We want to build a robot vacuum and mop that charges itself on a dock, for people in flats with hard floors, a few rugs and long-haired pets. We already make parts for floor-care brands on our own lines, and this would be our first complete machine. Plan on 100,000 a year. Tooling is fine if that volume pays it back. Aim for a factory cost of about 60 dollars for robot and dock. The dock has to run off the wall adapter we already buy: 19 V, 0.6 A, with a 5.5 x 2.1 mm barrel plug.

It must get under a sofa with 105 mm of room and stay within 330 mm in length and width with everything fitted. Robot and dock together should be under 3 kg. I want 5,000 Pa of suction at the top setting, and 2.5 hours at the lowest one, on 14.4 V and about 15 W. It should do at least 0.2 m/s. The bin should hold 400 ml and 150 g of dust, and show how full it is. Owners must be able to empty it without turning the robot over or taking the mop off. The mop carries 200 g of water.

It has to map rooms in the dark, stop at stairs, notice what it bumps into, and get over rug edges and door strips without losing its grip. Hair mustn't stop it. Somebody will lean a hand on it, so allow 100 N anywhere on top. A child who takes out the bin mustn't reach the fan, and we'll need to pass IEC 60335. The dock should stand flat against a wall. Owners should be able to change the battery with a screwdriver.

# The design

**What the floor and the furniture set**

With its dust and water the robot may weigh about 3.2 kg, or 31 N. If rolling and a wet cloth take a fifth of that, the wheels must push 6.3 N, about 3.1 N each. The other loads are a hand's 100 N on top and 5 kPa of suction on the bin.

A round body 280 mm across turns free of furniture. The underside lies 11 mm off the floor and the deck at 80 mm, which leaves height for a sensor on top.

**Sweeping without a roller**

A full-width roller needs another motor and two more bearings, and hair winds round it and into the bearings. Hair and cost both count against it. Instead, two side brushes sweep inward to a slot 61 mm wide.

The brushes stand 182 mm apart and reach 55 mm, so 72 mm stays free between their tips. A soft lip 102 mm wide closes that gap behind. Each brush has 0.03 N m from a bought gearmotor. Three tufts that drag 0.15 N each at 55 mm need 0.025 N m. The brushes click onto square pegs, so hair can be cleared by hand. The price of this layout is weaker cleaning of deep rugs. Whether the buyer's few rugs allow that is still to be asked.

**Bin and blower under one deck**

The blower's impeller is 60 mm across. At 30,000 rpm its rim runs at 94 m/s, and 1.2 x 94² is 10.6 kPa. About half of that is usable, or 5.3 kPa. Its housing measures about 74 mm across, and only 63 mm lies between floor and deck, so it can't stand upright. It lies flat under the rear of the bin.

A drawer pulled out at the rear would have to pass over the blower. That leaves 28 mm of height on about 142 cm², or just under 400 ml before the filter takes its share, which is too little. The bin therefore lifts out of the top. Its shallow rear sits over the blower, and its front reaches down to 21 mm. Tub and lid are smoked polycarbonate, so the dust shows.

Magnets draw the bin onto foam seals. A grid in the well's floor covers the fan's port, and no round probe over 4.4 mm passes it.

**Keeping both tyres on the floor**

With fixed wheels, a door strip under the caster or the tank could lift the tyres and end all drive. Each wheel therefore hangs on a swing arm that drops 20 mm. The pivot lies 48 mm ahead of the axle and 36 mm above the floor, so once an arm is off its upper stop, each newton of forward drive adds 36/48, or 0.75 N, of pressure. In reverse it takes as much away, and there the spring has to help.

The spring, of 0.7 mm wire with 30 coils, has a rate of 0.54 N/mm and is stretched 17.4 mm. That is 9.4 N on a 23.4 mm lever, or 4.6 N at the tyre. In reverse a push of 3.1 N takes 2.3 N of that away, and a tyre pressed down by the 2.3 N that remain slips before it can push 3.1. The body is estimated to put 6 to 9 N on each arm, so at rest the arms lie on their upper stops and the ride height stays fixed.

The motor lies on the pivot's own axis, so its leads only twist by 26 degrees.

**Torque at the wheel**

A 62 mm tyre needs 3.1 N x 31 mm, or 0.10 N m, and the drive is rated at 0.12. Brushed 370 motors cost less than brushless ones and are enough here. Two gear stages of 4:1 would do the job, but the motor would need about 8 mN m instead of 2.8, with some eight times the heat. Three stages give 53.3:1 and 90 rpm, or 0.29 m/s.

The driver limits each motor to 0.49 A, which gives about 0.4 N m at the wheel. The last mesh then carries 0.4/0.014, or 29 N, on teeth 4.4 mm wide. That is about 27 MPa in acetal. At the motor's 1.5 A stall it would be about 80 MPa, and the teeth would fail. The mating pinion is PA6, weaker when damp, so its life needs a test. The limit costs no grip, since 0.4 N m is already 13 N at a tyre that slips sooner.

The axle runs in two sintered bushes. A 13 N wheel load puts 21 N on the inner one, or 0.5 MPa.

**Seeing in the dark, with a hand on top**

A camera needs light, so a bought lidar stands on the main board. Its closed turret brings the height to 95 mm. Two posts under the cover end 0.3 mm above the board's screw heads, while the turret's cap clears the spinning head by 1 mm. A hand's load should therefore go to the chassis and not to the lidar, if deck and cap together give by less than that 1 mm, which has to be worked out.

The bumper is infrared-passing polycarbonate, with four obstacle sensors behind it. It moves 3 mm and works two microswitches. Three cliff sensors look down near the rim, one in front and one ahead of each wheel, and a switch trips when a wheel drops.

**A mop without a pump**

A pump adds cost and a plug in a wet place. Two felt wicks feed the cloth instead, and a channel in the tank's base spreads the water. Two loosely fitting pegs with magnets hold the tank. Nothing shuts the wicks, so the tank should come off after mopping. Left on, it wets the floor under the parked robot, and the buyer must say whether that calls for a valve.

**Standing on the dock**

Three infrared beams guide the robot in. Its two pads are much wider than the 6 mm contacts, which forgives about 6 mm sideways. The jack opens to the side, so the dock's back can touch the wall. A dock of about 0.14 kg also needs that wall to push against.

The charger gives 16.8 V x 0.48 A, or 8 W, from an 11.4 W adapter.

**What is made how**

At this volume most pieces are injection moulded, with 0.5 to 1 degree of draft on most deep walls and ribs.
- Chassis, cover and shell are PC-ABS, for stiffness and toughness. The shell lies at 45 degrees in its tool, so that the slides for its two grilles run square to the tool's sides.
- The gears are acetal and PA6, so that unlike plastics mesh. The tyres are TPU moulded over acetal hubs; the two don't bond, so twelve lugs lock them.
- The motor pinions are turned and hobbed in brass, and axles are turned in free-cutting steel.
- The caster's stem is cold headed, contacts and pads are stamped, and seals, wicks and cloth are die cut.

Blower, motors, lidar, battery, sensors and switches are bought.

**Wiring, assembly and service**

One main board sits over the battery bay, and keyed plugs join nearly all the leads to it. Almost everything goes into the chassis from above: brush drives, blower, wheel arms, board, shell and cover. Six screws from below close the body. The battery has its own hatch with two screws, and a loop in its lead lets the pack come out before it is unplugged. A wheel arm can only be changed with cover, shell and front frame off.

**Check against the brief**

None of the changes called for below is in the model yet.

- Height: met, 95 mm of 105. Length and width: met, 298 and 292 mm of 330, over tank and bristles.
- Mass: 2.49 kg with dock by estimate, to be weighed.
- Suction: to be tested.
- Run time: 14.4 V x 2.6 Ah is 37.4 Wh, which at 15 W gives 2.5 hours with new cells and no reserve. Any wear, or the drive home, makes that a miss, so the pack needs cells of higher capacity or the robot must draw less. The 15 W is to be tested. At full suction, about 45 W, it lasts some 50 minutes.
- Speed: met, 0.29 m/s at 14.4 V, and about 0.23 when the battery is down to 12 V, against 0.2 asked.
- Bin: about 420 ml by estimate. Tank: about 200 ml, with almost nothing to spare. Both, with their 150 and 200 g, are to be measured.
- Visible dust, and emptying with the mop on: met.
- Mapping in the dark, and sensing bumps: to be tested. The bumper covers only the front half, so bumps in reverse are missed: the rear needs a switch, or motor current and encoders must be shown to reveal them.
- Stairs: to be tested going forward, but missed in reverse. No cliff sensor looks down behind, so reversing must keep to floor just crossed. It can't when it backs off the dock after being set there by hand, and it could then fall on someone below. Before release a cliff sensor must look down behind each wheel, since a stair edge met at a slant reaches one wheel first. Their fit has to be worked out: under 10 mm lies free there between wheel well and tank, and the tank has hardly any water to give up.
- Rug edges and door strips: to be tested going forward, but missed in reverse, where the tyres slip once a strip takes the body's weight off the arms. Before release the wheels must be hung so that reverse drive takes less pressure off them, and the springs must press harder; how much has to be worked out from the tyres' grip. Harder springs alone won't do: above 6 N at the tyre they may lift a light body off its stops, and of 6 N only 3.7 would remain, which needs a grip of 0.84 to push 3.1. The brush hubs clear the floor by only 3.4 mm, and the tank's base by 2.0. A higher strip can strike them even going forward, so they must be raised or given sloping edges, for a strip height that the buyer has yet to name.
- Hair, 100 N on top, and IEC 60335: to be tested.
- Child's finger: the grid stops anything round over 4.4 mm; the formal probe is to be tested.
- Adapter, dock against the wall, and battery change: met. A full charge takes over 5 hours.
- Cost: not costed. Parts, labour and tooling at 100,000 a year must be summed against the 60 dollars. The slot inlet, brushed motors, wicks and single main board serve it.

design.py (build123d, millimetres) builds the pieces and their assembly, and ends with product, the parts list, where each made piece names the folder of its shop programs. Its other words: bodies: what moves as one, the first standing still; joins: how the copies of a body hold; joints: a tree, each at 0 in the pose drawn; stops: copies that meet at the end of a range; couples: gears, screws, belts and cables; followers: pushed along until they touch; rolls: how it runs on the floor; springs: their two ends; cables: drawn only; order: each copy with the way it comes from, and how far; show: about six seconds of the product at work; along: threaded on before the wire is fixed; bends: pressed aside as the other moves; yearly: how many are made in a year; spec: the ratings, loads, sizes and flows of such a product; drives: what moves each axis; tools: tool points with their payload. Part 1 of 4:

FILE: design.py
"""Round robot vacuum and mop on its charging dock. +y is forward, +x is the robot's right."""

from math import acos, asin, atan2, cos, degrees, hypot, pi, radians, sin, sqrt, tan

from build123d import *


SIDES = (1, -1)  # right, left
DRAFT, RIB_DRAFT = 1, 0.5
SKIN, WALL, RIB = 3, 2.2, 1.6  # floor and deck, inner walls, ribs

# Body
BODY_R, HEIGHT = 140, 95
BELLY, CHAMFER_TOP, RIM, SEAM, DECK = 11, 19.5, 21, 73, 80
FLOOR, CEILING = BELLY + SKIN, DECK - SKIN
BELLY_R, BELLY_Y, SHELL_R = 121.5, 3, 137.5
RIM_SHIFT = 0.5  # the chassis's rim lies rearward, so that the bumper's stroke ends before a wall reaches the rim
SHELL_WALL, SHELL_LEAN, SHELL_END, SHELF_Z = 2.8, 0.5, 9, (67.4, 70)
SHELL_BORE = SHELL_R - SHELL_WALL
SHELL_TUCK = (-7, 0.43)  # centre and inset of the arc on which its ends run in under the bumper
CROWN_R, CROWN_ARCS, CROWN_TURN = 116.2, (70, 10), 10  # the deck falls away in two arcs
DIAMONDS, DIAMOND_DEPTH = 132, 0.35
DIAMOND_ROWS = ((4, 3.5), (7, 4.1), (10, 4.4), (13, 4.5), (16, 4.6), (18.8, 3.4))  # along the crown, across corners
GRILLE_ANGLE, GRILLE_SHIFT, GRILLE_Z, GRILLE_W, GRILLE_H = 45, 7, 40.5, 92, 27  # each faces 45 degrees off the rear, and lies rearward of that line
GRILLE_COLUMNS, GRILLE_ROWS, GRILLE_PITCH = 29, 11, (3, 2.1)
MUFFLER = (96, 27, 3)  # open-cell foam behind each grille
CASE_SCREWS = [(s * x, y, z) for x, y, z in ((60.3, 102, 64), (129, -6, 64), (48.7, -90, 35)) for s in SIDES]  # z: foot of the cover's boss
CASE_BORE, CASE_SEAT = 7.2, 2
COVER_RIBS = ((112, -82), (115, -68), (117, -55), (112, -44), (104, -34), (86, -16), (72, 10), (56, 22), (54, 44), (64, 52), (82, 66), (92, 78))  # from radius, at angle
ROCKER_ANGLE, ROCKER_AT, ROCKER_Z = GRILLE_ANGLE - 90, (58, 118.2), 62.7  # its sunk panel faces the way of the right grille, ahead of it
ROCKER_HOLE, ROCKER_PANEL, ROCKER_POCKET = (13.6, 9), 1.4, (19, 11.6)  # cut-out of a KCD11 rocker
SPEAKER_AT, SPEAKER_D, SPEAKER_Z = (-58, -62), 28, 17

# Pilot and clearance holes of the thread-forming screws, by screw diameter
PILOT = {1.7: 1.35, 2.2: 1.75, 2.6: 2.05, 2.9: 2.3}
CLEAR = {2.2: 2.5, 2.6: 2.9, 2.9: 3.2}
WASHER, WIDE_WASHER = (9, 2.8, 0.8), (12, 3.2, 0.8)

# Bumper
BUMPER_WALL, BUMPER_END, BUMPER_TRAVEL, GAP = 2, 6.5, 3, 0.3
BUMPER_TOP = SEAM - GAP
BUMPER_LIP = BUMPER_TOP - BUMPER_WALL
GUIDE_R, GUIDE_ANGLES, GUIDE_D = 123, (32, 90, 148), 5.8
GUIDE_X, GUIDE_FOOT = GUIDE_R * cos(radians(GUIDE_ANGLES[0])), BUMPER_LIP - 0.2
BUMPER_YAW = round(degrees(BUMPER_TRAVEL / (2 * GUIDE_X)), 2)  # a slanting blow drives one side back by the whole stroke
BUMPER_STOPS, BUMPER_RELIEF = (27, 44, 61, 78), (0.8, 14)  # angles of the chassis's stops; how much thinner its ends are, and how far
LEAF_Y, LEAF_Z, LEAF_T, LEAF_H, LEAF_BEND = 120, 38, 0.3, 8, 1.8  # return spring
LEAF_WEB, LEAF_ARM, LEAF_ANGLE, LEAF_FOOT, LEAF_RISE = 20, 34.8, 16.8, (9, 10), 2.5
LEAF_LEAD = (5.5, 6)  # the upper corner of each arm is cut away, so that the bumper's rim wedges it back on its way down
BUMP_ANGLE, BUMP_R, BUMP_Z, BUMP_TURN = 51, 129.25, 22, 6  # a switch clicks after 1.8 of the 2.3 mm that the bumper comes in there
FRAME_R, FRAME_Z, FRAME_WALL, FRAME_END = (123.5, 133.5), (33, 63.8, 66.6), 2.8, 5  # wall behind the bumper
FRAME_SCREW_R, FRAME_SCREWS = 127, (24, 57, 123, 156)
FRAME_NOTCHES, FRAME_NOTCH_Z = ((26, 35), (64, 80)), 51  # for the obstacle sensors and the spring
BEAM_WINDOW, RECEIVER_AT = (8.5, 24), (8, 115)  # both receivers see the dock only within 5 degrees of straight ahead

# Microswitch, 13 x 6, with a plain lever
SWITCH_PITCH, SWITCH_T, LEVER_AT, LEVER_L, LEVER_LIFT, LEVER_TRAVEL = 6.5, 5.8, (-5.4, 5.3), 10.8, 12.5, 10.5

# Sensors
CLIFF_ANGLES, CLIFF_POCKET, CLIFF_LENS, CLIFF_ROOF = (14.5, 90, 165.5), (27, 11), (20, 6), 22
CLIFF_R, CLIFF_LENS_R, CLIFF_LUG, CLIFF_SEAT = (128.8, 128.5, 128.8), (130.9, 129, 130.9), 17, 25
EYE_ANGLES, EYE_R, EYE_Z, EYE_PIN = (30, 69, 111, 150), 128.5, 43, 5  # infrared pairs behind the bumper

# Lidar and button
LIDAR_Y, TURRET_D, CAP_D, WINDOW_D, BRIM_Z = 64.5, 42, 38, 39.6, 89.5
CAP_DISH = (31, 0.4)
TURRET_SEAT, TURRET_LEDGE = 77.6, 2
LIDAR_FOOT, LIDAR_TOP, LIDAR_LEG_R, LIDAR_LEGS, LIDAR_SOCKET = 61.6, 74.6, 21.5, (90, 210, 330), 165  # it stands on the main board
BUTTON_Y, BUTTON_D, BUTTON_TRAVEL, BUTTON_PLAY, KEY_H = 103, 17.6, 0.3, 0.5, 5
BUTTON_POSTS = [(s * 14, BUTTON_Y) for s in SIDES]  # their washers keep the button in the cover
BUTTON_FOOT = GUIDE_FOOT + BUTTON_TRAVEL + 0.3

# Bin: D-shaped outlines about (0, BIN_Y)
BIN_Y, TUB_R, TUB_REAR, TUB_CORNER, TUB_WALL = -46, 74, -95, 18, 2
LID_GROW, LID_TOP, LID_SKIRT, LID_DISH = 6, 80.5, 75.5, 1
WELL_GROW, WELL_REAR, WELL_LEDGE, WELL_PLAY = 7.3, -106, 68.5, 0.8
WELL_LOW, WELL_HIGH, WELL_STEP = 21, 45.2, -38.3  # its two floors
SEAL_T, SEAL_GAP, GASKET_T, GASKET_GAP = 3, 2, 2, 1.4  # soft, fine-celled foam: about 8 kPa at this squeeze
TUB_HIGH, TUB_TOP = WELL_HIGH + SEAL_GAP, LID_TOP - WALL
HINGE_X, HINGE_Z, HINGE_W, HINGE_REACH = 30, 71.4, 8, 4.4  # two eyes of the lid swing on lugs at the tub's rear
LATCH_W, LATCH_GAP, LATCH_T, LATCH_Z, LATCH_TIP, LATCH_CATCH = 16, 3.95, 1.7, 62, 57, 0.8  # a finger pulls the front tab off its hooks with 8 N, at 1% strain
LATCH_HOOK_X, LATCH_POCKET = 3, (21, 56.3)
BIN_MAGNETS = [(s * 56, -50) for s in SIDES]  # they draw the bin onto its gaskets
SLANT_AT, SLANT = (2, 17), 59  # y and z of a point on the tub's sloping nose, and its slope
PORT_W, PORT_Y = 40.6, (9, 19.8)
GRIP_W, GRIP_REAR, GRIP_FLOOR, FINGER = 66, -61, 66, (61, 33, -49)
FILTER_W, FILTER_Y, FILTER_Z, FILTER_FLANGE, SPONGE_T = 100, (-87.5, -65.5), (52, 68), 1.4, 5
FILTER_PLAY, FILTER_SEAL, CHIMNEY_WALL = 1.2, 1.8, 1.8  # a foam collar seals the carrier in its chimney, and holds it there when the bin is tipped out

# Underside
INLET_W, INLET_Y, RECESS_TOP = 61, (9, 24.3), 13
HATCH_W, HATCH_FRONT, HATCH_SCREWS, HATCH_TONGUE = 95, 70, [(s * 36.7, 21.8) for s in SIDES], 38
LIP_PATH, LIP_T, LIP_TIP = [(-51, 20.2), (-29, 8), (29, 8), (51, 20.2)], 1.6, 0.5
LIP_FLANGE, LIP_REBATE, LIP_BEAD = (3, 1.15), 0.9, (1.2, 1)  # the holder squeezes the flange, whose bead lies in a groove of the chassis
LIP_SCREWS = [(-54.4, 16), (-29.7, 2.3), (0, 2.3), (29.7, 2.3), (54.4, 16)]
BAY_W, BAY_Y, BAY_TOP, BATTERY = 84.4, (30, 68.4), 51.5, (68, 37, 37)  # four 18650 cells, two by two
BATTERY_X = -6.5  # it leaves room for finger and thumb at the ends of its plug
PAD_X, PAD_Y, PAD_W, PAD_L, PAD_T, PAD_Z, PAD_TAB, PAD_FOLD = 36.5, 97.7, 21, 17, 0.3, 10.3, 5, 3
PAD_FIELD, PAD_RAMP = (102.6, 25), 4

# Caster
CASTER_Y, CASTER_WELL_D, CASTER_ROOF, TRAIL = 99.5, 44.8, 29, 7
SWIVEL_R, SWIVEL_Z, ROLLER_D, ROLLER_L, ROLLER_PIN = 20.8, (6.5, 27), 18, 19, 2.5
STEM_D, STEM_HEAD, STEM_NECK, STEM_TOP = 4, (6.5, 19.2, 20.6), (3.3, 49.3, 51.2), 54
# A closed collar with three gussets takes the blow of a sill; above it a fore-and-aft slit leaves two fingers that hold the stem in
COLLAR_D, COLLAR_TOP, GUSSET_TOP, GUSSET_ANGLES = 8, 41, 37, (90, 210, 330)

# Side brushes, clicked on for sweeping
BRUSH_X, BRUSH_Y, DISH_R, DISH_DEPTH, NOSE_D = 91, 60.5, 27, 4, 28
BRUSH_R, BRUSH_ARM, BRUSH_Z, BRUSH_TURN, TUFT_D, TUFT_Z, TUFT_DROOP, TUFT_ROOT = 55, 25, 3.4, 85, 2.2, 5.6, 9.5, 7  # the tips press on the floor
PEG, PEG_NECK = 6, (5.2, 9.6, 11.6)
GEARMOTOR_TURN, GEARMOTOR_L, GEARMOTOR_SEAT, GEARMOTOR_LUGS = 146, 30, 25, ((12, 21), (12, -21), (-20.5, 0))

# Wheels; an arm's x runs from its pivot to the axle, and its z outboard
TYRE_D, TYRE_W, TRACK, BLOCKS, TREAD, HUB_D = 62, 18, 187, 20, 1.5, 52
HUB_LUGS, HUB_LUG = 12, (3, 1.3)  # a ring of lugs locks the tyre both ways and against turning
ARM_X, PIVOT_Y, PIVOT_Z, ARM_DROP = 104, 22, 36, 25.9
STAGES = ((0.5, 12, 48), (0.5, 12, 48), (0.7, 12, 40))  # module, pinion, wheel: 53.3 to 1
SHIFT, BACKLASH = 0.3, 0.16  # in modules
SHAFTS = [sum(m * (a + b) / 2 for m, a, b in STAGES[:k]) for k in range(4)]
ARM_L = SHAFTS[3]
ARM_TILT = degrees(asin((PIVOT_Z - TYRE_D / 2) / ARM_L))
AXLE_Y = PIVOT_Y - ARM_L * cos(radians(ARM_TILT))
ARM_R, HEAD_R, ARM_W, ARM_SPLIT, ARM_WALL, ARM_SIDE = 14.8, 16.9, 14.5, 10, 1.6, 2
GEAR_Z = ((9.8, 12.4), (6.7, 9.3), (2, 6.4))  # faces of the three wheels
GEAR_GATE, GEAR_GATE_R = 1, (2.75, 2.75, 4.7)  # three pin gates in a ring on each hub, with 0.5 of room over their marks
GEAR_PIN, GEAR_PIN_Z, PINION_Z, PINION_W, PINION_BORE, PINION_HUB = 2, -0.6, 9.6, 3, 2.05, (4.8, 5.5)
ARM_SCREWS = ((36, 16), (36, -16), (-9.3, 0))
MOTOR_D, MOTOR_L, MOTOR_SCREW, MOTOR_SHAFT, MOTOR_SHAFT_L = 24.4, 30.8, 8.5, 2, 10.5  # face and shaft of a 370 motor
MOTOR_SEAT, JOURNAL_D, STUB_D = 2, 27.2, 6
AXLE_D, AXLE_END_D, WHEEL_SEAT_D, AXLE_FLAT = 5, 4, 4.8, 1.7
AXLE_Z, AXLE_THREAD = (-15.5, -8, 9, 13), (2, 6)  # tip, two shoulders, tail
BUSHES = ((5, 9, 8, -6.5), (4, 8, 4, 9.2))  # bore, outside, length, z
HORN, HORN_R, HORN_T, HORN_SPINE, HORN_EYE = (-7.8, 22.7), 3.5, 3, 5.4, (1.6, 4)
# The springs carry most of the body, so that the tyres still grip in reverse when caster and mop bridge a sill; at rest the arms lie on their upper stops.
SPRING_WIRE, SPRING_D, SPRING_COILS, SPRING_FREE, ANCHOR_Y = 0.7, 6, 30, 32, -22
WELL_X, WELL_Y, WELL_NOTCH = (81, 119.2), (-58.5, 37.3), (105.5, -44.5)
OPENING_Y, OPENING_NOTCH, OPENING_TAB, STOP_Z = (-56, 12.8), -41.5, (10, 1), 12.85
HOOD_Z, HOOD_FRONT, ROOF_Z, EAR_T = 63.5, -2, 53, 2.6
DROP_SWITCH, STUD_AT, STUD_Z = (101.5, 12.6), (-9.4, -19.4), 0.6  # the horn's stud trips it in the last 3 mm of the drop
CARRIER_SCREWS = ((76, 2), (76, 38), (124.2, 8), (114.5, -49.5))
CARRIER_FORK, CASTER_FORK = (87, 22), (0, 90)  # they hold the leads of the drop switch and of the left charging pad

# Fan: a blower that is bought whole and balanced
FAN_Y, IMPELLER_D, EYE_D, BLADES, BLADE_H, IMPELLER_Z, DISC_T = -77, 60, 24, 7, 6, 28.8, 1.2
VOLUTE = ((-52, 32.5), (-10, 32.7), (30, 33), (70, 33.5), (110, 34), (150, 34.7), (190, 35.5), (230, 36.2), (270, 37))  # angle, radius
VOLUTE_Z, VOLUTE_WALL, OUTLET, FAN_PORT_D = (26.5, 39, 41), 1.6, (56, -22), 22
GUARD_PITCH, GUARD_BAR = 5.5, 1.4  # a grid over its eye, with gaps of 4.1, keeps a child's finger out
FAN_LUG_R, FAN_LUGS, FAN_LUG_T, FAN_POST_D = 44, (20, 140, 250), 2, 5.2
GROMMET, GROMMET_GAP = (10, 7.2, 1.5), 1.2  # flange, waist, thickness of a flange; what the screws leave it
FAN_MOTOR_Z, FAN_MOTOR_R, FAN_MOTOR_LUGS, FAN_SHAFT = 17.6, 19, (90, 210, 330), 3

# Water tank, fitted for mopping
TANK_R, TANK_Z, TANK_TOP, TANK_WALL = 158, (2.4, 3.8), 22.5, 1.5
TANK_FRONT = ((64, -50), (64, -70.5), (98, -70.5), (115, -50), (139, -50))  # right half of its front edge
TANK_TIP = -26.5
PEGS, PEG_D, MAGNET = [(s * 77, -85.5) for s in SIDES], 9.9, (8, 3)  # the pegs have play in their holes, and magnets in them centre the tank
PEG_HOLE, PEG_TOP = 10.5, 15.5
FILLER_R, FILLER, PLUG_SPAN = 148, (24, 8), 20
WICKS, WICK, BREATHER_D = [(s * 48, -82.5) for s in SIDES], (6, 11), 6
BREATHER_POCKET, WICK_CHANNEL, CHANNEL_DEPTH = (16, 11, 1), (190, 18, 16), 0.3  # the channel spreads the water: its length, width, and a spur behind each wick
HOOK_T, HOOK_W, HOOK_R, HOOK_ARC, HOOK_BAR, CLOTH_T = 0.8, 9, 147, (-79, -26), (120, -63), 2  # the cloth's pile presses on the floor

# Dock
DOCK_W, DOCK_Y, DOCK_H, DOCK_CORNER, DOCK_WALL = 115, (144, 182), 82, 13, 2.5
FOOT_Y, FOOT_Z, FORK, SOLE_Z = 82, (7.5, 12), (47, 124), (0.8, 3.2)
FOOT_BEVEL, FOOT_COVE = (5, 35), 2  # where the foot's sides begin to lean in, and by what angle
DOCK_WINDOW, DOCK_WINDOW_Z, CORD_X = 88, (14.5, 80), 36
DOCK_SCREW, DOCK_POST, FOOT_SCREW = (35, 153.5), 68, (49, 140.5)
DOCK_FEET = [(s * x, y) for x, y in ((46, 93), (44, 171)) for s in SIDES]
DOCK_BOARD, DOCK_BOARD_Y, DOCK_BOARD_Z, DOCK_EAR = (70, 44), 167, 28, (53, 17)  # its ear carries the jack
DOCK_FORK_X, DOCK_FORK_T, DOCK_FORK_H, DOCK_NOTCH = 24, 2.2, 10, 2  # it stands in two forks of the sole
DOCK_SOCKET, JACK_AT = (-13, -15), (54, -14)  # the jack opens sideways, so that the dock stands with its back to a wall
JACK_BODY, JACK_AXIS, JACK_TAGS = (14.5, 9, 11), 6.5, ((-13.7, 0), (-7.7, 0), (-10.7, 4.7))  # DC-005 jack for a 5.5 x 2.1 plug
BEAM_Y, BEAM_PITCH, BAFFLE, BAFFLE_SCREWS = 11, 7.5, (46, 16, 19), 27.5  # on the dock's board
BEAM_SLIT, BEAM_EDGES, BEAM_H = 1.2, (8.5, 20.5), 10  # a side beam leans 2 degrees over the centre line, and 41 outward
CONTACT_W, CONTACT_T, CONTACT_Z, CONTACT_END, CONTACT_SLOPE, CONTACT_BEND = 6, 0.3, 3.6, 136, 50, 1
CONTACT_RAMP, CONTACT_SLOT = (30, 8.5), (87.2, 106.2)  # slope and length of the flank that the robot meets
CONTACT_TAIL, CONTACT_RISE, CONTACT_LIFT = 12.5, 3, 1.2  # staked length, slope of the leaf, room for it to rise
STAKES, STAKE_D, STAKE_HEAD = (126.5, 131), 1.8, (3.4, 0.7)

# Main board
BOARD_Z, BOARD_T = 56.5, 1.6
BOARD_TOP = BOARD_Z + BOARD_T
BOARD_EDGE = ((13.5, 38.5), (17, 35), (72, 35), (72, 84), (49, 97), (49, 110), (38, 119))  # right half
BOARD_SCREWS = [(s * x, y) for x, y in ((38, 66), (15, 108)) for s in SIDES]
BOARD_WAY = (52, 108)  # where the front leads go down past its edge
CHANNEL_X, HARNESS_Z = 61, 72.4
JST = {"ZH": (1.5, 3.5, 4.5, 5.6, 1.5, 1), "PH": (2, 4.5, 6, 8, 1.95, 2), "XH": (2.5, 5.75, 7, 9.8, 2.45, 3)}  # pitch, width, height, height with plug, end, amps a pin
SOCKETS = {  # series and ways, x, y; each row of pins runs along y, and no plug reaches a socket of its size that would harm it
    "right wheel": ("PH6", 67, 45), "left wheel": ("PH6", -67, 45),
    "right drop": ("ZH2", 67, 57), "left drop": ("ZH2", -67, 57),
    "right cliff": ("PH3", 67, 66), "left cliff": ("PH3", -67, 66),
    "right eye": ("PH3", 67, 76), "left eye": ("PH3", -67, 76),
    "right brush": ("PH2", 59, 82), "left brush": ("PH2", -59, 82),
    "right bump": ("ZH2", 44, 94), "left bump": ("ZH2", -44, 94),
    "front right eye": ("PH3", 44, 104), "front left eye": ("PH3", -44, 104),
    "charge": ("XH2", 28.5, 112), "front cliff": ("PH3", -28.5, 112),
    "speaker": ("ZH2", -58, 50), "lidar": ("PH4", -33, 84),
    "fan": ("XH4", 58, 44), "power": ("XH5", 58, 59),
    "battery": ("XH5", 35, sum(BAY_Y) / 2),  # hangs under the board, through the roof of the battery bay
}
PLUGS = sorted({kind for kind, _, _ in SOCKETS.values()})


# ---------------------------------------------------------------- outlines and plain solids

def polar(r, angle, x=0, y=0):
    return x + r * cos(radians(angle)), y + r * sin(radians(angle))


def level(z):
    return Plane.XY.offset(z)


def oblong(x0, x1, y0, y1, r=0):
    with BuildSketch() as outline:
        with Locations(((x0 + x1) / 2, (y0 + y1) / 2)):
            RectangleRounded(x1 - x0, y1 - y0, r) if r else Rectangle(x1 - x0, y1 - y0)
    return outline.sketch


def centred(w, h, r=0, x=0, y=0):
    return oblong(x - w / 2, x + w / 2, y - h / 2, y + h / 2, r)


def disc(r, y=0):
    return Pos(0, y) * Rot(0, 0, 80) * Sketch([Face(Wire.make_circle(r))])


def figure(points, r=0):
    """A polygon, anticlockwise, with rounded corners."""
    points = list(points)
    if sum(a[0] * b[1] - b[0] * a[1] for a, b in zip(points, points[1:] + points[:1])) < 0:
        points.reverse()
    with BuildSketch() as outline:
        Polygon(*points, align=None)
        if r:
            fillet(outline.vertices(), r)
    return outline.sketch


def symmetric(half):
    """The points of a right half, followed by their mirror images."""
    return [*half, *[(-x, y) for x, y in reversed(half)]]


def grown(outline, by):
    return Sketch([Face(outline.face().outer_wire().offset_2d(by))]) if by else outline


def prism(outline, root, tip, draft=DRAFT):
    """The outline at height root, narrowing by the draft toward tip."""
    face = outline.face()
    face = face if face.normal_at().Z > 0 else -face
    rise = Vector(0, 0, abs(tip - root))
    solid = Solid.extrude_taper(face, rise, draft) if draft else Solid.extrude(face, rise)
    return Pos(0, 0, root) * (solid if tip > root else solid.mirror(Plane.XY))


def blend(*sections):
    """A ruled solid through (outline, z) sections."""
    return Solid.make_loft([Pos(0, 0, z) * outline.face().outer_wire() for outline, z in sections], ruled=True)


def taper(d0, z0, d1, z1, x=0, y=0):
    axis = Plane((x, y, z0), x_dir=(1, 0, 0), z_dir=(0, 0, z1 - z0))
    return Solid.make_cylinder(d0 / 2, abs(z1 - z0), axis) if d0 == d1 else Solid.make_cone(d0 / 2, d1 / 2, abs(z1 - z0), axis)


def rod(d, z0, z1, x=0, y=0):
    return taper(d, z0, d, z1, x, y)


def boss(d, tip, root, x=0, y=0, draft=RIB_DRAFT):
    """A round post, or the core pin of a hole: d at its tip, wider toward its root."""
    return taper(d, tip, d + 2 * abs(root - tip) * tan(radians(draft)), root, x, y)


def pilot(d, mouth, floor, x=0, y=0):
    """The drafted hole of a thread-forming screw; it has its size 3 below the mouth."""
    return boss(PILOT[d] - 2 * (abs(mouth - floor) - 3) * tan(radians(RIB_DRAFT)), floor, mouth, x, y)


def cross_rod(d, x0, x1, y, z):
    return Solid.make_cylinder(d / 2, x1 - x0, Plane((x0, y, z), z_dir=(1, 0, 0)))


def brick(x0, x1, y0, y1, z0, z1):
    return Solid.make_box(x1 - x0, y1 - y0, z1 - z0, Plane((x0, y0, z0)))


def rib(a, b, root, tip, t=RIB):
    turn = degrees(atan2(b[1] - a[1], b[0] - a[0]))
    return Pos(*a) * Rot(0, 0, turn) * prism(oblong(0, hypot(b[0] - a[0], b[1] - a[1]), -t / 2, t / 2), root, tip, RIB_DRAFT)


def lead_fork(gap, root, tip):
    """Two blades that pinch leads which run along y."""
    return [rib((s * (gap + RIB) / 2, -2), (s * (gap + RIB) / 2, 2), root, tip) for s in SIDES]


def spun(points, start=0, arc=360):
    """A section of (r, z) points turned about z."""
    return Rot(0, 0, start) * Solid.revolve(Plane.XZ * figure(points).face(), arc, Axis.Z)


def countersink(z, way, x, y):
    """Room for the head of an ISO 7050 ST2.2 screw, whose top lies at z; way: where its shank points."""
    return Pos(x, y, z) * spun([(0, -way), (2.2, -way), (2.2, 0.1 * way), (1.15, 1.15 * way), (0, 1.15 * way)])


def both(shapes):
    """Features of the right side, and their mirror images."""
    return [*shapes, *[s.mirror(Plane.YZ) for s in shapes]]


def bent_line(start, heading, runs, radius):
    """The middle line of a strip: straight lengths, each followed by a bend of so many degrees."""
    at, edges = Vector(*start), []
    for length, turn in runs:
        way = Vector(*polar(1, heading))
        edges.append(Edge.make_line(at, at + way * length))
        at += way * length
        if turn:
            end = at + Vector(*polar(2 * radius * sin(radians(abs(turn) / 2)), heading + turn / 2))
            edges.append(Edge.make_tangent_arc(at, way, end))
            at, heading = end, heading + turn
    return Wire(edges)


def strip_section(start, heading, runs, radius, t):
    """The section of a bent strip of thickness t, with inside bend radius radius."""
    middle = bent_line(start, heading, runs, radius + t / 2)
    faces = []
    for side in SIDES:
        edges = []
        for edge in middle.edges():
            points = [edge @ u + (edge % u).rotate(Axis.Z, 90) * (side * t / 2) for u in (0, 0.5, 1)]
            edges.append(Edge.make_line(points[0], points[2]) if edge.geom_type == GeomType.LINE else Edge.make_three_point_arc(*points))
        faces.append(edges)
    left, right = faces
    ends = [Edge.make_line(left[0] @ 0, right[0] @ 0), Edge.make_line(left[-1] @ 1, right[-1] @ 1)]
    return Face(Wire([*left, *right, *ends]))


def gear_outline(module, teeth, shift):
    """Involute teeth, 20 degrees. A pinion has a tooth on +x, a wheel a gap."""
    involute = lambda a: tan(a) - a
    pressure, pitch = radians(20), module * teeth / 2
    base, tip, root = pitch * cos(pressure), pitch + module * (1 + shift), pitch - module * (1.25 - shift)
    half = lambda r: degrees((pi / 2 + 2 * shift * tan(pressure) - BACKLASH / 2) / teeth + involute(pressure) - involute(acos(min(base / r, 1))))
    low = max(base, root)
    radii, edges = (low, (low + tip) / 2, tip), []
    for k in range(teeth):
        at = (k + (shift < 0) / 2) * 360 / teeth
        for way in SIDES:
            edges.append(Edge.make_three_point_arc(*[polar(r, at + way * half(r)) for r in radii]))
            if low > root:
                edges.append(Edge.make_line(polar(root, at + way * half(low)), polar(low, at + way * half(low))))
        edges.append(Edge.make_line(polar(tip, at - half(tip)), polar(tip, at + half(tip))))
        edges.append(Edge.make_line(polar(root, at + half(low)), polar(root, at + 360 / teeth - half(low))))
    return Sketch([Face(Wire(edges))])


# ---------------------------------------------------------------- chassis

def belly(lift=0, top=RIM):
    """The solid that the flat underside and its chamfer bound, raised by lift."""
    rim = disc(SHELL_R - RIM_SHIFT, -RIM_SHIFT)
    return blend((disc(BELLY_R, BELLY_Y), BELLY + lift), (rim, CHAMFER_TOP + lift), (rim, top))


def wheel_well_outline(grow=0):
    (x0, x1), (y0, y1), (nx, ny) = WELL_X, WELL_Y, WELL_NOTCH
    return figure([(x0 - grow, y0 - grow), (nx + grow, y0 - grow), (nx + grow, ny - grow), (x1 + grow, ny - grow), (x1 + grow, y1 + grow), (x0 - grow, y1 + grow)])


def pivot_bores():
    return [cross_rod(JOURNAL_D + 0.3, WELL_X[0] - WALL - 0.6, WELL_X[0] + 1, PIVOT_Y, PIVOT_Z), cross_rod(STUB_D + 0.3, WELL_X[1] - 1, WELL_X[1] + WALL + 0.6, PIVOT_Y, PIVOT_Z)]


def lip_band(front, back, past=0):
    """A band along the lip's line, from back behind it to front ahead of it."""
    (x1, y1), (x0, y0) = LIP_PATH[3], LIP_PATH[2]
    turn = degrees(atan2(y1 - y0, x1 - x0))
    end = polar(past, turn, x1, y1)
    side = lambda d: [polar(d, turn + 90, *end), (x0 - d * tan(radians(turn / 2)), y0 + d)]
    return figure([*symmetric(side(front)), *symmetric(side(-back))[::-1]])


def holder_outline(grow=0):
    with BuildSketch() as outline:
        add(figure(symmetric([(30.5, -2.2), (73, 19.3), (53.4, 22.5), (28.8, INLET_Y[0] - 0.1)])))
        fillet([v for v in outline.vertices() if abs(v.X) > 70], 2.8)
    return grown(outline.sketch, grow)


def hatch_outline(grow=0, notch=True):
    half, inlet = HATCH_W / 2 + grow, INLET_W / 2
    rear = [(inlet, INLET_Y[1]), (inlet, 10.1)] if notch else [(inlet - 4, 7)]
    with BuildSketch() as outline:
        add(figure(symmetric([*rear, (half, 19.5 - 4 * grow), (half, HATCH_FRONT + grow)])))
        fillet([v for v in outline.vertices() if v.Y > 60], 5 + grow)
        if notch:
            fillet([v for v in outline.vertices() if abs(v.Y - INLET_Y[1]) < 0.01], 3)
    return outline.sketch


def port_outline(grow=0):
    return oblong(-PORT_W / 2 - grow, PORT_W / 2 + grow, PORT_Y[0] - grow, PORT_Y[1] + grow, 3 + grow)


def inlet_outline(grow=0):
    return oblong(-INLET_W / 2 - grow, INLET_W / 2 + grow, INLET_Y[0] - 0.2 - grow, INLET_Y[1] + grow, 3 + grow)


def slant_plane(out=0):
    """The tub's sloping nose, moved outward; its z points into the bin and its y up the slope."""
    return Plane((0, *SLANT_AT), x_dir=(1, 0, 0), z_dir=(0, -sin(radians(SLANT)), cos(radians(SLANT)))).offset(-out)


def beyond_slant(out, inside=False):
    return slant_plane(out) * brick(-90, 90, -30, 100, 0 if inside else -50, 50 if inside else 0)


def cliff_place(k, radii):
    """x runs along the rim toward the sensor's lug."""
    return Pos(*polar(radii[k], CLIFF_ANGLES[k])) * Rot(0, 0, CLIFF_ANGLES[k] + (90 if k < 2 else -90))


def cliff_pockets():
    return [cliff_place(k, CLIFF_R) * prism(centred(*CLIFF_POCKET, 2.5), BELLY, CLIFF_ROOF) for k in range(3)]


def gearmotor_place(side):
    return Pos(side * BRUSH_X, BRUSH_Y) * Rot(0, 0, 90 + side * (GEARMOTOR_TURN - 90))


def bump_switch_place(side):
    """The lever faces the bumper."""
    place = Rot(0, 0, -side * (90 - BUMP_ANGLE)) * Pos(0, BUMP_R, BUMP_Z) * Rot(0, 0, side * BUMP_TURN)
    return place if side > 0 else place * Pos(0, 0, SWITCH_T) * Rot(0, 180, 0)


def bumper_stroke(angle):
    """How far the bumper comes inward at that angle: pushed straight back, or swung about a point ahead of the far guide post."""
    return max(BUMPER_TRAVEL * sin(radians(angle)), radians(BUMPER_YAW) * (GUIDE_R * cos(radians(angle)) + GUIDE_X * sin(radians(angle))))


def eye_place(angle):
    return Rot(0, 0, angle - 90) * Pos(0, EYE_R, EYE_Z)


def chassis_openings():
    """Wheel openings, suction duct and tongue slots: all formed from below."""
    (x0, x1), (y0, y1) = WELL_X, OPENING_Y
    wheel = figure([(x0 + 0.4, y0), (WELL_NOTCH[0] - 0.4, y0), (WELL_NOTCH[0] - 0.4, OPENING_NOTCH), (x1 - 0.35, OPENING_NOTCH), (x1 - 0.35, y1), (x0 + 0.4, y1)])
    slot = prism(oblong(HATCH_TONGUE - 4.4, HATCH_TONGUE + 4.4, HATCH_FRONT - 4, HATCH_FRONT + 0.3), RECESS_TOP - 0.1, RECESS_TOP + 2.4, 0)
    duct = blend((inlet_outline(), RECESS_TOP), (port_outline(), 17.5), (port_outline(-0.3), 50))
    tab = brick((TRACK - OPENING_TAB[0]) / 2, (TRACK + OPENING_TAB[0]) / 2, y0 - 1, y0 + OPENING_TAB[1], BELLY + 1.2, 20)
    return [*both([prism(wheel, BELLY - 1, 19, 0) - tab, slot]), duct]


def tongue_windows():
    return both([prism(oblong(HATCH_TONGUE - 4.4, HATCH_TONGUE + 4.4, HATCH_FRONT + 0.3, HATCH_FRONT + 4), 16, RECESS_TOP - 0.1, 0)])


def stem_bore():
    neck = STEM_NECK[1] + 0.6
    return Pos(0, CASTER_Y) * spun([(0, CASTER_ROOF), (2.5, CASTER_ROOF), (STEM_D / 2 + 0.1, CASTER_ROOF + 0.5), (STEM_D / 2 + 0.1, neck - 0.6),
                                    (STEM_NECK[0] / 2 + 0.1, neck), (STEM_NECK[0] / 2 + 0.1, STEM_NECK[2] - 0.4), (0, STEM_NECK[2] - 0.4)])

def make_chassis():
    root, bay_roof, tower_roof, cliff_top = BELLY + 1, BAY_TOP + WALL, CASTER_ROOF + 2, CLIFF_ROOF + 1.6
    bay = oblong(-BAY_W / 2, BAY_W / 2, *BAY_Y, 2)
    lugs = [(gearmotor_place(s) * Pos(*lug)).position for s in SIDES for lug in GEARMOTOR_LUGS]
    cliff_lugs = [(cliff_place(k, CLIFF_LENS_R) * Pos(CLIFF_LUG, 0)).position for k in range(3)]
    fan_posts = [polar(FAN_LUG_R, a, 0, FAN_Y) for a in FAN_LUGS]
    fan_seat, fan_top, leaf_screw = VOLUTE_Z[0] - GROMMET_GAP, VOLUTE_Z[0] + FAN_LUG_T + GROMMET_GAP, (0, LEAF_Y - LEAF_FOOT[1] + 3.5)
    leaf_seat = LEAF_Z - LEAF_RISE
    with BuildPart() as chassis:
        # Wheel wells with the lower halves of the pivot bearings
        add(both([prism(wheel_well_outline(WALL + 0.2), root, PIVOT_Z, RIB_DRAFT)]))
        add(both([s for at, way in zip(CARRIER_SCREWS, (0, 0, 180, 90)) for s in (boss(5.6, PIVOT_Z, root, *at), rib(at, polar(4, way, *at), root, PIVOT_Z, 5))]))
        add(both([prism(wheel_well_outline(), PIVOT_Z, root, RIB_DRAFT), *pivot_bores()]), mode=Mode.SUBTRACT)
        # Battery bay, caster tower, brush dishes and cliff pockets
        add([prism(grown(bay, WALL), root, bay_roof, RIB_DRAFT), boss(CASTER_WELL_D + 3.4, tower_roof, root, 0, CASTER_Y, DRAFT)])
        add([prism(hatch_outline(2, notch=False), root, RECESS_TOP + 2, 0), prism(holder_outline(2), root, RECESS_TOP + 2, 0),
             prism(lip_band(-0.4, LIP_FLANGE[0] + 1.4, 1.4), root, RECESS_TOP + 2.8, 0)])
        add(both([taper(2 * DISH_R + 7, root, 2 * DISH_R - 13, FLOOR + DISH_DEPTH, BRUSH_X, BRUSH_Y)]))
        add([cliff_place(k, CLIFF_R) * prism(centred(CLIFF_POCKET[0] + 3, CLIFF_POCKET[1] + 3, 4), root, cliff_top) for k in range(3)])
        for r, start, arc in ((134, 70, 40), (135.6, 0, 30), (135.6, 150, 30)):  # room for the bumper's stroke
            add(spun([(r, RIM), (150, RIM), (150, 30), (r - 0.1, 30)], start, arc), mode=Mode.SUBTRACT)
        # Suction duct, cut off in the slope of the bin's nose
        add(blend((inlet_outline(2.6), root), (inlet_outline(WALL + 0.4), 14.6), (port_outline(WALL), 18.8), (port_outline(WALL - 0.3), 50)) - beyond_slant(GASKET_GAP, inside=True))
        # Posts and ribs
        add([boss(9.6, z + 1, root, x, y) for x, y, z in CASE_SCREWS])
        add([boss(PEG_HOLE + 3.1, PEG_TOP + MAGNET[1] + 1.8, root, *at) for at in PEGS])
        add([boss(4.6, GEARMOTOR_SEAT, root, p.X, p.Y) for p in lugs] + [boss(4.6, CLIFF_SEAT, root, p.X, p.Y) for p in cliff_lugs])
        add([s for at in fan_posts for s in (boss(FAN_POST_D, fan_top, root, *at), *[rib(polar(-5, a, *at), polar(5, a, *at), root, fan_seat) for a in (0, 90)])])
        add([boss(4.6, 18.2, root, *at) for at in LIP_SCREWS + HATCH_SCREWS])
        add([boss(6.4, BOARD_Z, CASTER_ROOF if y > BAY_Y[1] else BAY_TOP, x, y) for x, y in BOARD_SCREWS])
        add(both([rib((20, BOARD_EDGE[1][1] + 1), (20, BOARD_EDGE[1][1] + 5), BAY_TOP + 1, BOARD_Z)]))
        add([Pos(*CASTER_FORK) * Rot(0, 0, 90) * blade for blade in lead_fork(1.2, CASTER_ROOF + 1, tower_roof + 6)])
        add([boss(6.6, STEM_NECK[2] - 0.2, CASTER_ROOF, 0, CASTER_Y), boss(COLLAR_D, COLLAR_TOP, CASTER_ROOF, 0, CASTER_Y), boss(5, leaf_seat, CASTER_ROOF, *leaf_screw)])
        slope = taper(CASTER_WELL_D + 2.4, tower_roof, COLLAR_D - 1, GUSSET_TOP)
        add([Pos(0, CASTER_Y) * (rib((0, 0), polar(CASTER_WELL_D, a), tower_roof, GUSSET_TOP) & slope) for a in GUSSET_ANGLES])
        add([rib((s * (LEAF_FOOT[0] / 2 + 0.9), LEAF_Y - 8), (s * (LEAF_FOOT[0] / 2 + 0.9), LEAF_Y - 2), CASTER_ROOF, leaf_seat + 1.5) for s in SIDES])
        for angle in EYE_ANGLES:
            add([eye_place(angle) * s for s in (boss(4.4, 0, root - EYE_Z), rib((0, 0), (EYE_PIN + 1.5, 0), root - EYE_Z, 0, 2.2), rod(1.5, 0, 2, EYE_PIN))])
        add(both([bump_switch_place(1) * s for s in (*[boss(3.5, 0, root - BUMP_Z, k * SWITCH_PITCH / 2) for k in SIDES], boss(1.85, 3, 0, SWITCH_PITCH / 2))]))
        add(boss(SPEAKER_D + 2.8, SPEAKER_Z + 3, root, *SPEAKER_AT))
        add([rod(SPEAKER_D + 0.1, SPEAKER_Z, SPEAKER_Z + 3, *SPEAKER_AT), boss(SPEAKER_D - 3, root, SPEAKER_Z, *SPEAKER_AT)], mode=Mode.SUBTRACT)
        ribs = [((0, y), (WELL_X[0] - 1, y)) for y in (-12, -34)] + [((x, -34), (x, -6)) for x in (26, 54)]
        ribs += [(polar(r, a), polar(134.6, a)) for r, a in ((122, -80), (108, -68), (112, -57), (104, -38), (100, 70))]
        ribs += [((x, -40), (x, -6)) for x in (12, 40, 68)] + [((0, -23), (WELL_X[0] - 1, -23))]
        add(both([rib(a, b, root, 18.2) for a, b in ribs]))
        add(both([spun([(FRAME_R[1] - 2.2, root), (FRAME_R[1] + 0.2, root), (FRAME_R[1], FRAME_Z[0] - 0.3), (FRAME_R[1] - 2, FRAME_Z[0] - 0.3)], a, arc) for a, arc in ((35, 11), (60, 4), (74, 7))]))
        add(both([rib(polar(131.8, a), polar(BODY_R - BUMPER_WALL - bumper_stroke(a) - 0.05, a), root, 30, 2.4) for a in BUMPER_STOPS]))  # they take a low blow off the switches
        add(both([prism(oblong(CHANNEL_X - 2.8, CHANNEL_X + 2.8, -56, -8), SPEAKER_Z + 4, FLOOR)]), mode=Mode.SUBTRACT)  # channels for the leads of fan and speaker
        add([boss(5.2, FRAME_Z[0], root, *polar(FRAME_SCREW_R, a)) for a in FRAME_SCREWS])
        add(rib((OUTLET[0] + 6, FAN_Y + OUTLET[1] + 1), (WELL_X[0] + 3, WELL_Y[0] - 1), root, PIVOT_Z, 2))  # leads the exhaust to the right grille
        # The dished floor itself
        add(belly(1.2, DECK), mode=Mode.INTERSECT)
        add(belly() - blend((disc(BELLY_R - 0.6, BELLY_Y), FLOOR), (disc(SHELL_BORE - 0.6), RIM)))
        # Lip inside the shell
        add(spun([(SHELL_BORE - 2.1, RIM - 2), (SHELL_BORE - 0.1, RIM - 2), (SHELL_BORE - 0.2, RIM + 5), (SHELL_BORE - 1.9, RIM + 5)], 186, 168))
        # What shows from below
        add([prism(hatch_outline(0.2, notch=False), BELLY, RECESS_TOP, 0), prism(holder_outline(0.2), BELLY, RECESS_TOP, 0)], mode=Mode.SUBTRACT)
        add(prism(lip_band(LIP_BEAD[0] - LIP_FLANGE[0] + 0.1, LIP_FLANGE[0] + 0.1, 0.1), RECESS_TOP, RECESS_TOP + LIP_BEAD[1] + 0.1, 0), mode=Mode.SUBTRACT)
        add([prism(bay, RECESS_TOP, BAY_TOP, RIB_DRAFT), prism(centred(6.6, 16, 0.5, *SOCKETS["battery"][1:]), BAY_TOP, bay_roof, 0)], mode=Mode.SUBTRACT)
        left, right = (BATTERY_X + s * (BATTERY[0] / 2 + 0.3) for s in (-1, 1))  # ribs locate the pack, and two pads keep the board's screws from the cells
        add([rib((left, y), (-BAY_W / 2 - 0.5, y), BAY_TOP, 22) for y in (38, 60)])
        add([rib((right + RIB / 2, y - s * 0.5), (right + RIB / 2, y + s * 5), BAY_TOP, 22) for s, y in zip(SIDES, BAY_Y)])
        add([boss(4.8, BAY_TOP - 1.5, BAY_TOP, x, y + 0.2) for x, y in BOARD_SCREWS[:2]])
        add(chassis_openings() + tongue_windows(), mode=Mode.SUBTRACT)
        add(both([prism(oblong(WELL_X[0] + 2, WELL_X[1] - 0.35, OPENING_Y[1] - 1, OPENING_Y[1] + 4), FLOOR + 1, STOP_Z, 0)]), mode=Mode.SUBTRACT)  # lower stop of the arm
        add(prism(centred(*PAD_FIELD, 1, 0, PAD_Y), BELLY, BELLY + 0.5, 0), mode=Mode.SUBTRACT)
        add(both([prism(centred(PAD_W - 1.6, PAD_L, 0, PAD_X, PAD_Y), BELLY + 0.5, PAD_Z + PAD_T, 0)]))
        nose = PAD_Y + PAD_L / 2 + 0.1  # a ramp leads the dock's contact onto each pad
        ramp = figure([(nose - 0.1, PAD_Z + PAD_T), (nose, PAD_Z + PAD_T), (nose, PAD_Z), (nose + PAD_RAMP, BELLY), (nose + PAD_RAMP, root), (nose - 0.1, root)]).face()
        add(both([Solid.extrude(Plane.YZ.offset(PAD_X - PAD_W / 2 + 0.8) * ramp, (PAD_W - 1.6, 0, 0))]))
        add(both([prism(centred(1, PAD_TAB + 0.4, 0, PAD_X + s * (PAD_W / 2 - 0.3), PAD_Y), BELLY, FLOOR + 1, 0) for s in SIDES]), mode=Mode.SUBTRACT)
        add([boss(CASTER_WELL_D - 0.6, CASTER_ROOF, BELLY - 1, 0, CASTER_Y, DRAFT), stem_bore(), prism(centred(1.2, 9, 0, 0, CASTER_Y), STEM_TOP, COLLAR_TOP, RIB_DRAFT)], mode=Mode.SUBTRACT)
        add(taper(STEM_NECK[0] + 0.2, STEM_NECK[2] - 0.4, STEM_D + 0.2, STEM_NECK[2] - 0.05, 0, CASTER_Y), mode=Mode.SUBTRACT)  # lets the caster be pulled out
        add(both([Pos(BRUSH_X, BRUSH_Y) * brush_dish()]), mode=Mode.SUBTRACT)
        add(cliff_pockets(), mode=Mode.SUBTRACT)
        add([cliff_place(k, CLIFF_LENS_R) * prism(centred(CLIFF_LENS[0] + 0.3, CLIFF_LENS[1] + 0.3, 1), CLIFF_ROOF, cliff_top, 0) for k in range(3)], mode=Mode.SUBTRACT)
        add([Pos(*at) * spun([(0, BELLY), (PEG_HOLE / 2 + 0.1, BELLY), (PEG_HOLE / 2, PEG_TOP + 0.1), (MAGNET[0] / 2 + 0.05, PEG_TOP + 0.1),
                              (MAGNET[0] / 2 + 0.05, PEG_TOP + 0.1 + MAGNET[1]), (0, PEG_TOP + 0.1 + MAGNET[1])]) for at in PEGS], mode=Mode.SUBTRACT)
        # Screw holes
        holes = [boss(CASE_BORE - 0.9, z - CASE_SEAT, BELLY, x, y, RIB_DRAFT * 51 / (z - CASE_SEAT - BELLY)) for x, y, z in CASE_SCREWS]
        holes += [s for x, y, z in CASE_SCREWS for s in (rod(CLEAR[2.9], z - CASE_SEAT, z, x, y), taper(6.4, z, 7, z + 1, x, y))]
        holes += both([pilot(2.6, PIVOT_Z, FLOOR + (1 if x < WELL_X[0] else 3), x, y) for x, y in CARRIER_SCREWS])
        holes += [pilot(2.2, GEARMOTOR_SEAT, GEARMOTOR_SEAT - 6.5, p.X, p.Y) for p in lugs] + [pilot(2.2, CLIFF_SEAT, CLIFF_SEAT - 5.5, p.X, p.Y) for p in cliff_lugs]
        holes += [pilot(2.6, fan_top, FLOOR + 2, *at) for at in fan_posts] + [pilot(2.2, RECESS_TOP, 18.2, *at) for at in LIP_SCREWS + HATCH_SCREWS]
        holes += [pilot(2.6, BOARD_Z, BOARD_Z - (8 if y > BAY_Y[1] else 5.5), x, y) for x, y in BOARD_SCREWS] + [boss(3.2, BOARD_Z - 8, CASTER_ROOF, x, y) for x, y in BOARD_SCREWS if y > BAY_Y[1]]
        holes += [pilot(2.6, FRAME_Z[0], RIM - 3, *polar(FRAME_SCREW_R, a)) for a in FRAME_SCREWS]
        holes += both([bump_switch_place(1) * pilot(1.7, 0, -5, -SWITCH_PITCH / 2)])
        holes += [pilot(2.2, leaf_seat, CASTER_ROOF, *leaf_screw)] + [eye_place(a) * pilot(2.2, 0, -14) for a in EYE_ANGLES]
        add(holes, mode=Mode.SUBTRACT)
    return chassis.part


def brush_dish():
    """The recess round a brush peg, with its raised ring and the hole for the gearmotor's nose."""
    top, ring = BELLY + DISH_DEPTH, NOSE_D / 2
    with BuildPart() as dish:
        with BuildSketch(Plane.XZ) as section:
            Polygon((0, BELLY - 1), (DISH_R + 4, BELLY - 1), (DISH_R + 4, BELLY - 0.2), (DISH_R, BELLY), (DISH_R - 8, top), (ring + 1.7, top), (ring + 1.5, top - 2.5), (ring + 0.1, top - 2.5),
                    (ring, FLOOR + DISH_DEPTH), (0, FLOOR + DISH_DEPTH), align=None)
            fillet([v for v in section.vertices() if v.X in (DISH_R - 8, DISH_R)], 6)
        revolve()
    return dish.part


# ---------------------------------------------------------------- shell, bumper and top cover

def shell_r(z, inset=0):
    return SHELL_R - inset - SHELL_LEAN * (z - RIM) / (SEAM - RIM)


def inside_shell(inset=SHELL_WALL):
    return Rot(0, 0, 90) * taper(2 * shell_r(RIM, inset), RIM, 2 * shell_r(SHELF_Z[0], inset), SHELF_Z[0])


def facing(angle, z, r=0):
    """A plane on the side wall whose z points outward."""
    return Plane((*polar(r, angle), z), x_dir=(*polar(1, angle + 90), 0), z_dir=(*polar(1, angle), 0))


def grille_place(side):
    return facing(side * GRILLE_ANGLE - 90, GRILLE_Z).location * Pos(-side * GRILLE_SHIFT, 0)


def grille_field(side, reach=BODY_R):
    return grille_place(side) * prism(centred(GRILLE_W, GRILLE_H, 6), 115, reach, 0)


def rocker_place():
    """The face of the switch's panel; x runs forward along it."""
    return facing(ROCKER_ANGLE, ROCKER_Z, ROCKER_AT[1]).location * Pos(ROCKER_AT[0], 0)


def rocker_housing():
    """It hangs under the shelf, and holds the pocket."""
    (across, out), (width, height) = ROCKER_AT, ROCKER_POCKET
    outline = Rot(0, 0, ROCKER_ANGLE) * oblong(out - ROCKER_PANEL - 0.05, BODY_R, across - width / 2 - 1 - RIB, across + width / 2 + 3)
    return prism(outline, SHELF_Z[0], ROCKER_Z - height / 2 - 1.5, RIB_DRAFT) & inside_shell(1)


def rocker_hole(reach=14):
    """The pocket for the finger, and the cut-out in its floor."""
    grow = reach * tan(radians(RIB_DRAFT))
    pocket = prism(centred(*(size + 2 * grow for size in ROCKER_POCKET), 0.6 + grow, -1), reach, 0, RIB_DRAFT)
    return rocker_place() * (pocket + prism(centred(*ROCKER_HOLE), -ROCKER_PANEL - 0.1, 0, 0))


def grille_holes():
    """Staggered holes that grow toward the middle of the field."""
    for i in range(GRILLE_COLUMNS):
        for j in range(GRILLE_ROWS):
            border = min(i, GRILLE_COLUMNS - 1 - i), min(j, GRILLE_ROWS - 1 - j)
            if (i + j) % 2 and sum(border) > 1:
                yield (i - (GRILLE_COLUMNS - 1) / 2) * GRILLE_PITCH[0], (j - (GRILLE_ROWS - 1) / 2) * GRILLE_PITCH[1], (1.7, 2.1, 2.4, 2.6)[min(*border, 3)]


def shelf_openings():
    """For the bin well and two of the top cover's bosses."""
    return [prism(dee(WELL_GROW + WALL + 0.4, WELL_REAR - WALL - 0.4), *SHELF_Z, 0), *[rod(7, *SHELF_Z, x, y) for x, y, _ in CASE_SCREWS[2:4]]]


def make_side_shell():
    low, high = SHELF_Z
    with BuildPart() as shell:
        add(spun([(SHELL_BORE, RIM), (SHELL_R, RIM), (shell_r(SEAM), SEAM), (shell_r(SEAM, SHELL_WALL) + 0.05, SEAM), (shell_r(SEAM, SHELL_WALL), high),
                  (40, high), (40, low), (shell_r(low, SHELL_WALL), low)], 165, 210))  # a shelf stiffens it
        fillet(shell.edges().filter_by(GeomType.CIRCLE).group_by(Axis.Z)[-1].sort_by(SortBy.RADIUS)[-1], 1.1)
        split(bisect_by=Plane((0, SHELL_END, RIM), z_dir=(0, 1, tan(radians(DRAFT)))), keep=Keep.BOTTOM)
        centre, inset = SHELL_TUCK
        tuck = [(shell_r(RIM - 1, inset), RIM - 1), (BODY_R, RIM - 1), (BODY_R, SEAM + 1), (shell_r(SEAM + 1, inset), SEAM + 1)]
        add(both([Pos(0, centre) * spun(tuck, -5, 15)]), mode=Mode.SUBTRACT)
        add([grille_field(s) - inside_shell(0.4) for s in SIDES], mode=Mode.SUBTRACT)
        add(rocker_housing())
        add([rocker_hole(), *shelf_openings()], mode=Mode.SUBTRACT)
        add([grille_place(s) * rod(d, 115, BODY_R, x, y) for s in SIDES for x, y, d in grille_holes()], mode=Mode.SUBTRACT)
    return shell.part


def beam_windows():
    """The dock's beams reach each receiver on the main board through a window of its own."""
    return both([prism(oblong(*BEAM_WINDOW, FRAME_R[1] - FRAME_WALL - 3.2, BODY_R), FRAME_Z[2], BOARD_TOP, DRAFT)])


def frame_notches():
    return both([prism(figure([polar(r, a) for r, a in ((125, start), (140, start), (140, end), (125, end))]), FRAME_Z[0], FRAME_NOTCH_Z) for start, end in FRAME_NOTCHES])


def frame_end():
    return Plane((0, polar(FRAME_R[1], FRAME_END)[1], FRAME_Z[0]), z_dir=(0, 1, -tan(radians(DRAFT))))


def frame_screw_wells():
    return [boss(5.4, FRAME_Z[0] + 2, FRAME_Z[2], *polar(FRAME_SCREW_R, a)) for a in FRAME_SCREWS]


def make_front_frame():
    (inner, outer), (low, seat, top) = FRAME_R, FRAME_Z
    lean, screws = (top - low) * tan(radians(0.6)), [polar(FRAME_SCREW_R, a) for a in FRAME_SCREWS]
    with BuildPart() as frame:
        add(spun([(inner, seat), (outer - FRAME_WALL, seat), (outer - FRAME_WALL + lean, low), (outer + lean, low), (outer, top), (inner, top)], 0, 180))
        split(bisect_by=frame_end(), keep=Keep.TOP)
        add(frame_notches(), mode=Mode.SUBTRACT)
        add([boss(8.2, low, top, *at) for at in screws] + [rib(polar(outer - 4, a), polar(outer - 1, a), seat, low, 2.4) for a in FRAME_SCREWS])
        add(rib((0, RECEIVER_AT[1] - 3), (0, outer - 1), top, BOARD_TOP + 0.4, 2))  # a fin between the receivers
        add([*beam_windows(), *frame_screw_wells(), *[rod(CLEAR[2.6], low, low + 2, *at) for at in screws]], mode=Mode.SUBTRACT)
    return frame.part


def bumper_r(z, inset=0):
    return shell_r(z) + BODY_R - SHELL_R - inset


def inside_bumper():
    """Its ends are thinner, where they swing in over the shell."""
    cone = lambda wall: Rot(0, 0, -90) * taper(2 * bumper_r(RIM + GAP, wall), RIM + GAP, 2 * bumper_r(BUMPER_LIP, wall), BUMPER_LIP)
    return cone(BUMPER_WALL) + (cone(BUMPER_WALL - BUMPER_RELIEF[0]) & prism(centred(2 * BODY_R + 4, 2 * BUMPER_RELIEF[1] + 1), RIM, BUMPER_LIP, RIB_DRAFT))


def make_bumper():
    low, sway = RIM + GAP, radians(BUMPER_YAW) * (GUIDE_R - polar(GUIDE_R, GUIDE_ANGLES[0])[1])
    with BuildPart() as bumper:
        add(Rot(0, 0, -90) * taper(2 * bumper_r(low), low, 2 * bumper_r(BUMPER_TOP), BUMPER_TOP))
        fillet(bumper.edges().sort_by(Axis.Z)[-1], 1.8)
        add([inside_bumper(), Rot(0, 0, -90) * taper(2 * bumper_r(low, BUMPER_WALL - 0.6), low, 2 * bumper_r(low, BUMPER_WALL + 0.6), low + 2.4)], mode=Mode.SUBTRACT)
        split(bisect_by=Plane((0, BUMPER_END, RIM), z_dir=(0, 1, -tan(radians(RIB_DRAFT)))), keep=Keep.TOP)
        # A lip runs under the top cover. It slides and turns on the front guide post; the side posts stand in wide windows, and only end its stroke
        with BuildSketch(level(BUMPER_LIP)):
            Circle(131.5)
            add(disc(bumper_r(BUMPER_LIP, BUMPER_WALL - BUMPER_RELIEF[0])) & centred(2 * BODY_R, 2 * BUMPER_RELIEF[1] + 1))
            for angle in GUIDE_ANGLES:
                add(Rot(0, 0, angle) * oblong(GUIDE_R - 6.5, BODY_R, -9.5, 9.5, 4), mode=Mode.SUBTRACT)
            with Locations((0, GUIDE_R + BUMPER_TRAVEL / 2)):
                SlotCenterToCenter(BUMPER_TRAVEL - 0.3, GUIDE_D + 0.4, rotation=90)
            with Locations(*[polar(GUIDE_R, a, 0, BUMPER_TRAVEL / 2) for a in GUIDE_ANGLES[::2]]):
                RectangleRounded(GUIDE_D + 0.6 + 2 * sway, GUIDE_D + 0.1 + BUMPER_TRAVEL, GUIDE_D / 2)
        extrude(amount=BUMPER_WALL, mode=Mode.SUBTRACT)
    return bumper.part


def make_bumper_spring():
    """Its web faces +y on y = 0, and its lower edge lies on z = 0."""
    width, length = LEAF_FOOT
    with BuildPart() as spring:
        half = strip_section((0, -LEAF_T / 2), 0, [(LEAF_WEB / 2, LEAF_ANGLE), (LEAF_ARM, 0)], LEAF_BEND, LEAF_T)
        add(both([Solid.extrude(half, (0, 0, LEAF_H))]))
        end = bent_line((0, -LEAF_T / 2), 0, [(LEAF_WEB / 2, LEAF_ANGLE), (LEAF_ARM, 0)], LEAF_BEND + LEAF_T / 2) @ 1
        corner = figure([(0, LEAF_H), (-LEAF_LEAD[0], LEAF_H), (0, LEAF_H - LEAF_LEAD[1])]).face()
        add(both([Pos(end) * Rot(0, 0, LEAF_ANGLE) * Solid.extrude(Plane.XZ.offset(1) * corner, (0, 2, 0))]), mode=Mode.SUBTRACT)
        foot = strip_section((-LEAF_T / 2, 0), -90, [(LEAF_RISE - LEAF_BEND - LEAF_T, -90), (length - LEAF_BEND - LEAF_T, 0)], LEAF_BEND, LEAF_T)
        add(Solid.extrude(Plane.YZ.offset(-width / 2) * foot, (width, 0, 0)))
        add(rod(CLEAR[2.2], -LEAF_RISE - 1, 0, 0, 3.5 - length), mode=Mode.SUBTRACT)
    return spring.part


def crown_point(s, inset=0):
    """Radius, height and slope of the deck's edge, s along it from where it starts to fall."""
    (big, small), turn = CROWN_ARCS, radians(CROWN_TURN)
    a = min(s / big, turn) + max(s - big * turn, 0) / small
    r = CROWN_R + big * sin(min(a, turn)) + small * (sin(a) - sin(min(a, turn)))
    z = DECK - big * (1 - cos(min(a, turn))) - small * (cos(min(a, turn)) - cos(a))
    return r - inset * sin(a), z - inset * cos(a), degrees(a)


def crowned_disc(inset):
    knee = CROWN_ARCS[0] * radians(CROWN_TURN)
    with BuildPart() as deck:
        with BuildSketch(Plane.XZ):
            with BuildLine():
                top = [crown_point(s, inset)[:2] for s in (0, knee / 2, knee, knee + 6, knee + 12)]
                ThreePointArc(*top[:3])
                ThreePointArc(*top[2:])
                Polyline(top[-1], (0, top[-1][1]), (0, DECK - inset), top[0])
            make_face()
        revolve()
        split(bisect_by=level(SEAM))
    return deck.part


def dee(grow=0, rear=None):
    """The outline of the bin, grown all round."""
    r, rear = TUB_R + grow, TUB_REAR - grow * 0.75 if rear is None else rear
    corner = TUB_CORNER + grow * 0.75
    cy = rear + corner
    cx = sqrt((r - corner) ** 2 - (cy - BIN_Y) ** 2)
    turn = degrees(atan2(cy - BIN_Y, cx))
    arc = [(cx, rear), polar(corner, (turn - 90) / 2, cx, cy), polar(r, turn, 0, BIN_Y)]
    with BuildSketch() as outline:
        with BuildLine():
            Line((-cx, rear), arc[0])
            ThreePointArc(*arc)
            ThreePointArc(arc[2], (0, BIN_Y + r), (-arc[2][0], arc[2][1]))
            ThreePointArc(*[(-x, y) for x, y in reversed(arc)])
        make_face()
    return outline.sketch


def bin_shape(grow, top, low, high, step, out):
    """A tub with a deep front, a shallow rear over the fan and a sloping nose."""
    with BuildPart() as shape:
        add(prism(dee(grow), top, low))
        add(prism(oblong(-100, 100, -130, step + (high - low + 1) * tan(radians(DRAFT))), low - 1, high), mode=Mode.SUBTRACT)
        add(beyond_slant(out), mode=Mode.SUBTRACT)
    return shape.part


def latch_pocket(grow=0):
    """Room in the well's front for the tab of the bin's lid."""
    width, low = LATCH_POCKET
    return prism(oblong(-width / 2 - grow, width / 2 + grow, BIN_Y + TUB_R - 3, BIN_Y + TUB_R + WELL_GROW - 1.1 + grow, 1), WELL_LEDGE, low - grow, RIB_DRAFT)


def duct_window():
    return blend((port_outline(WALL + 0.6), 16), (port_outline(WALL + 0.2), 52))
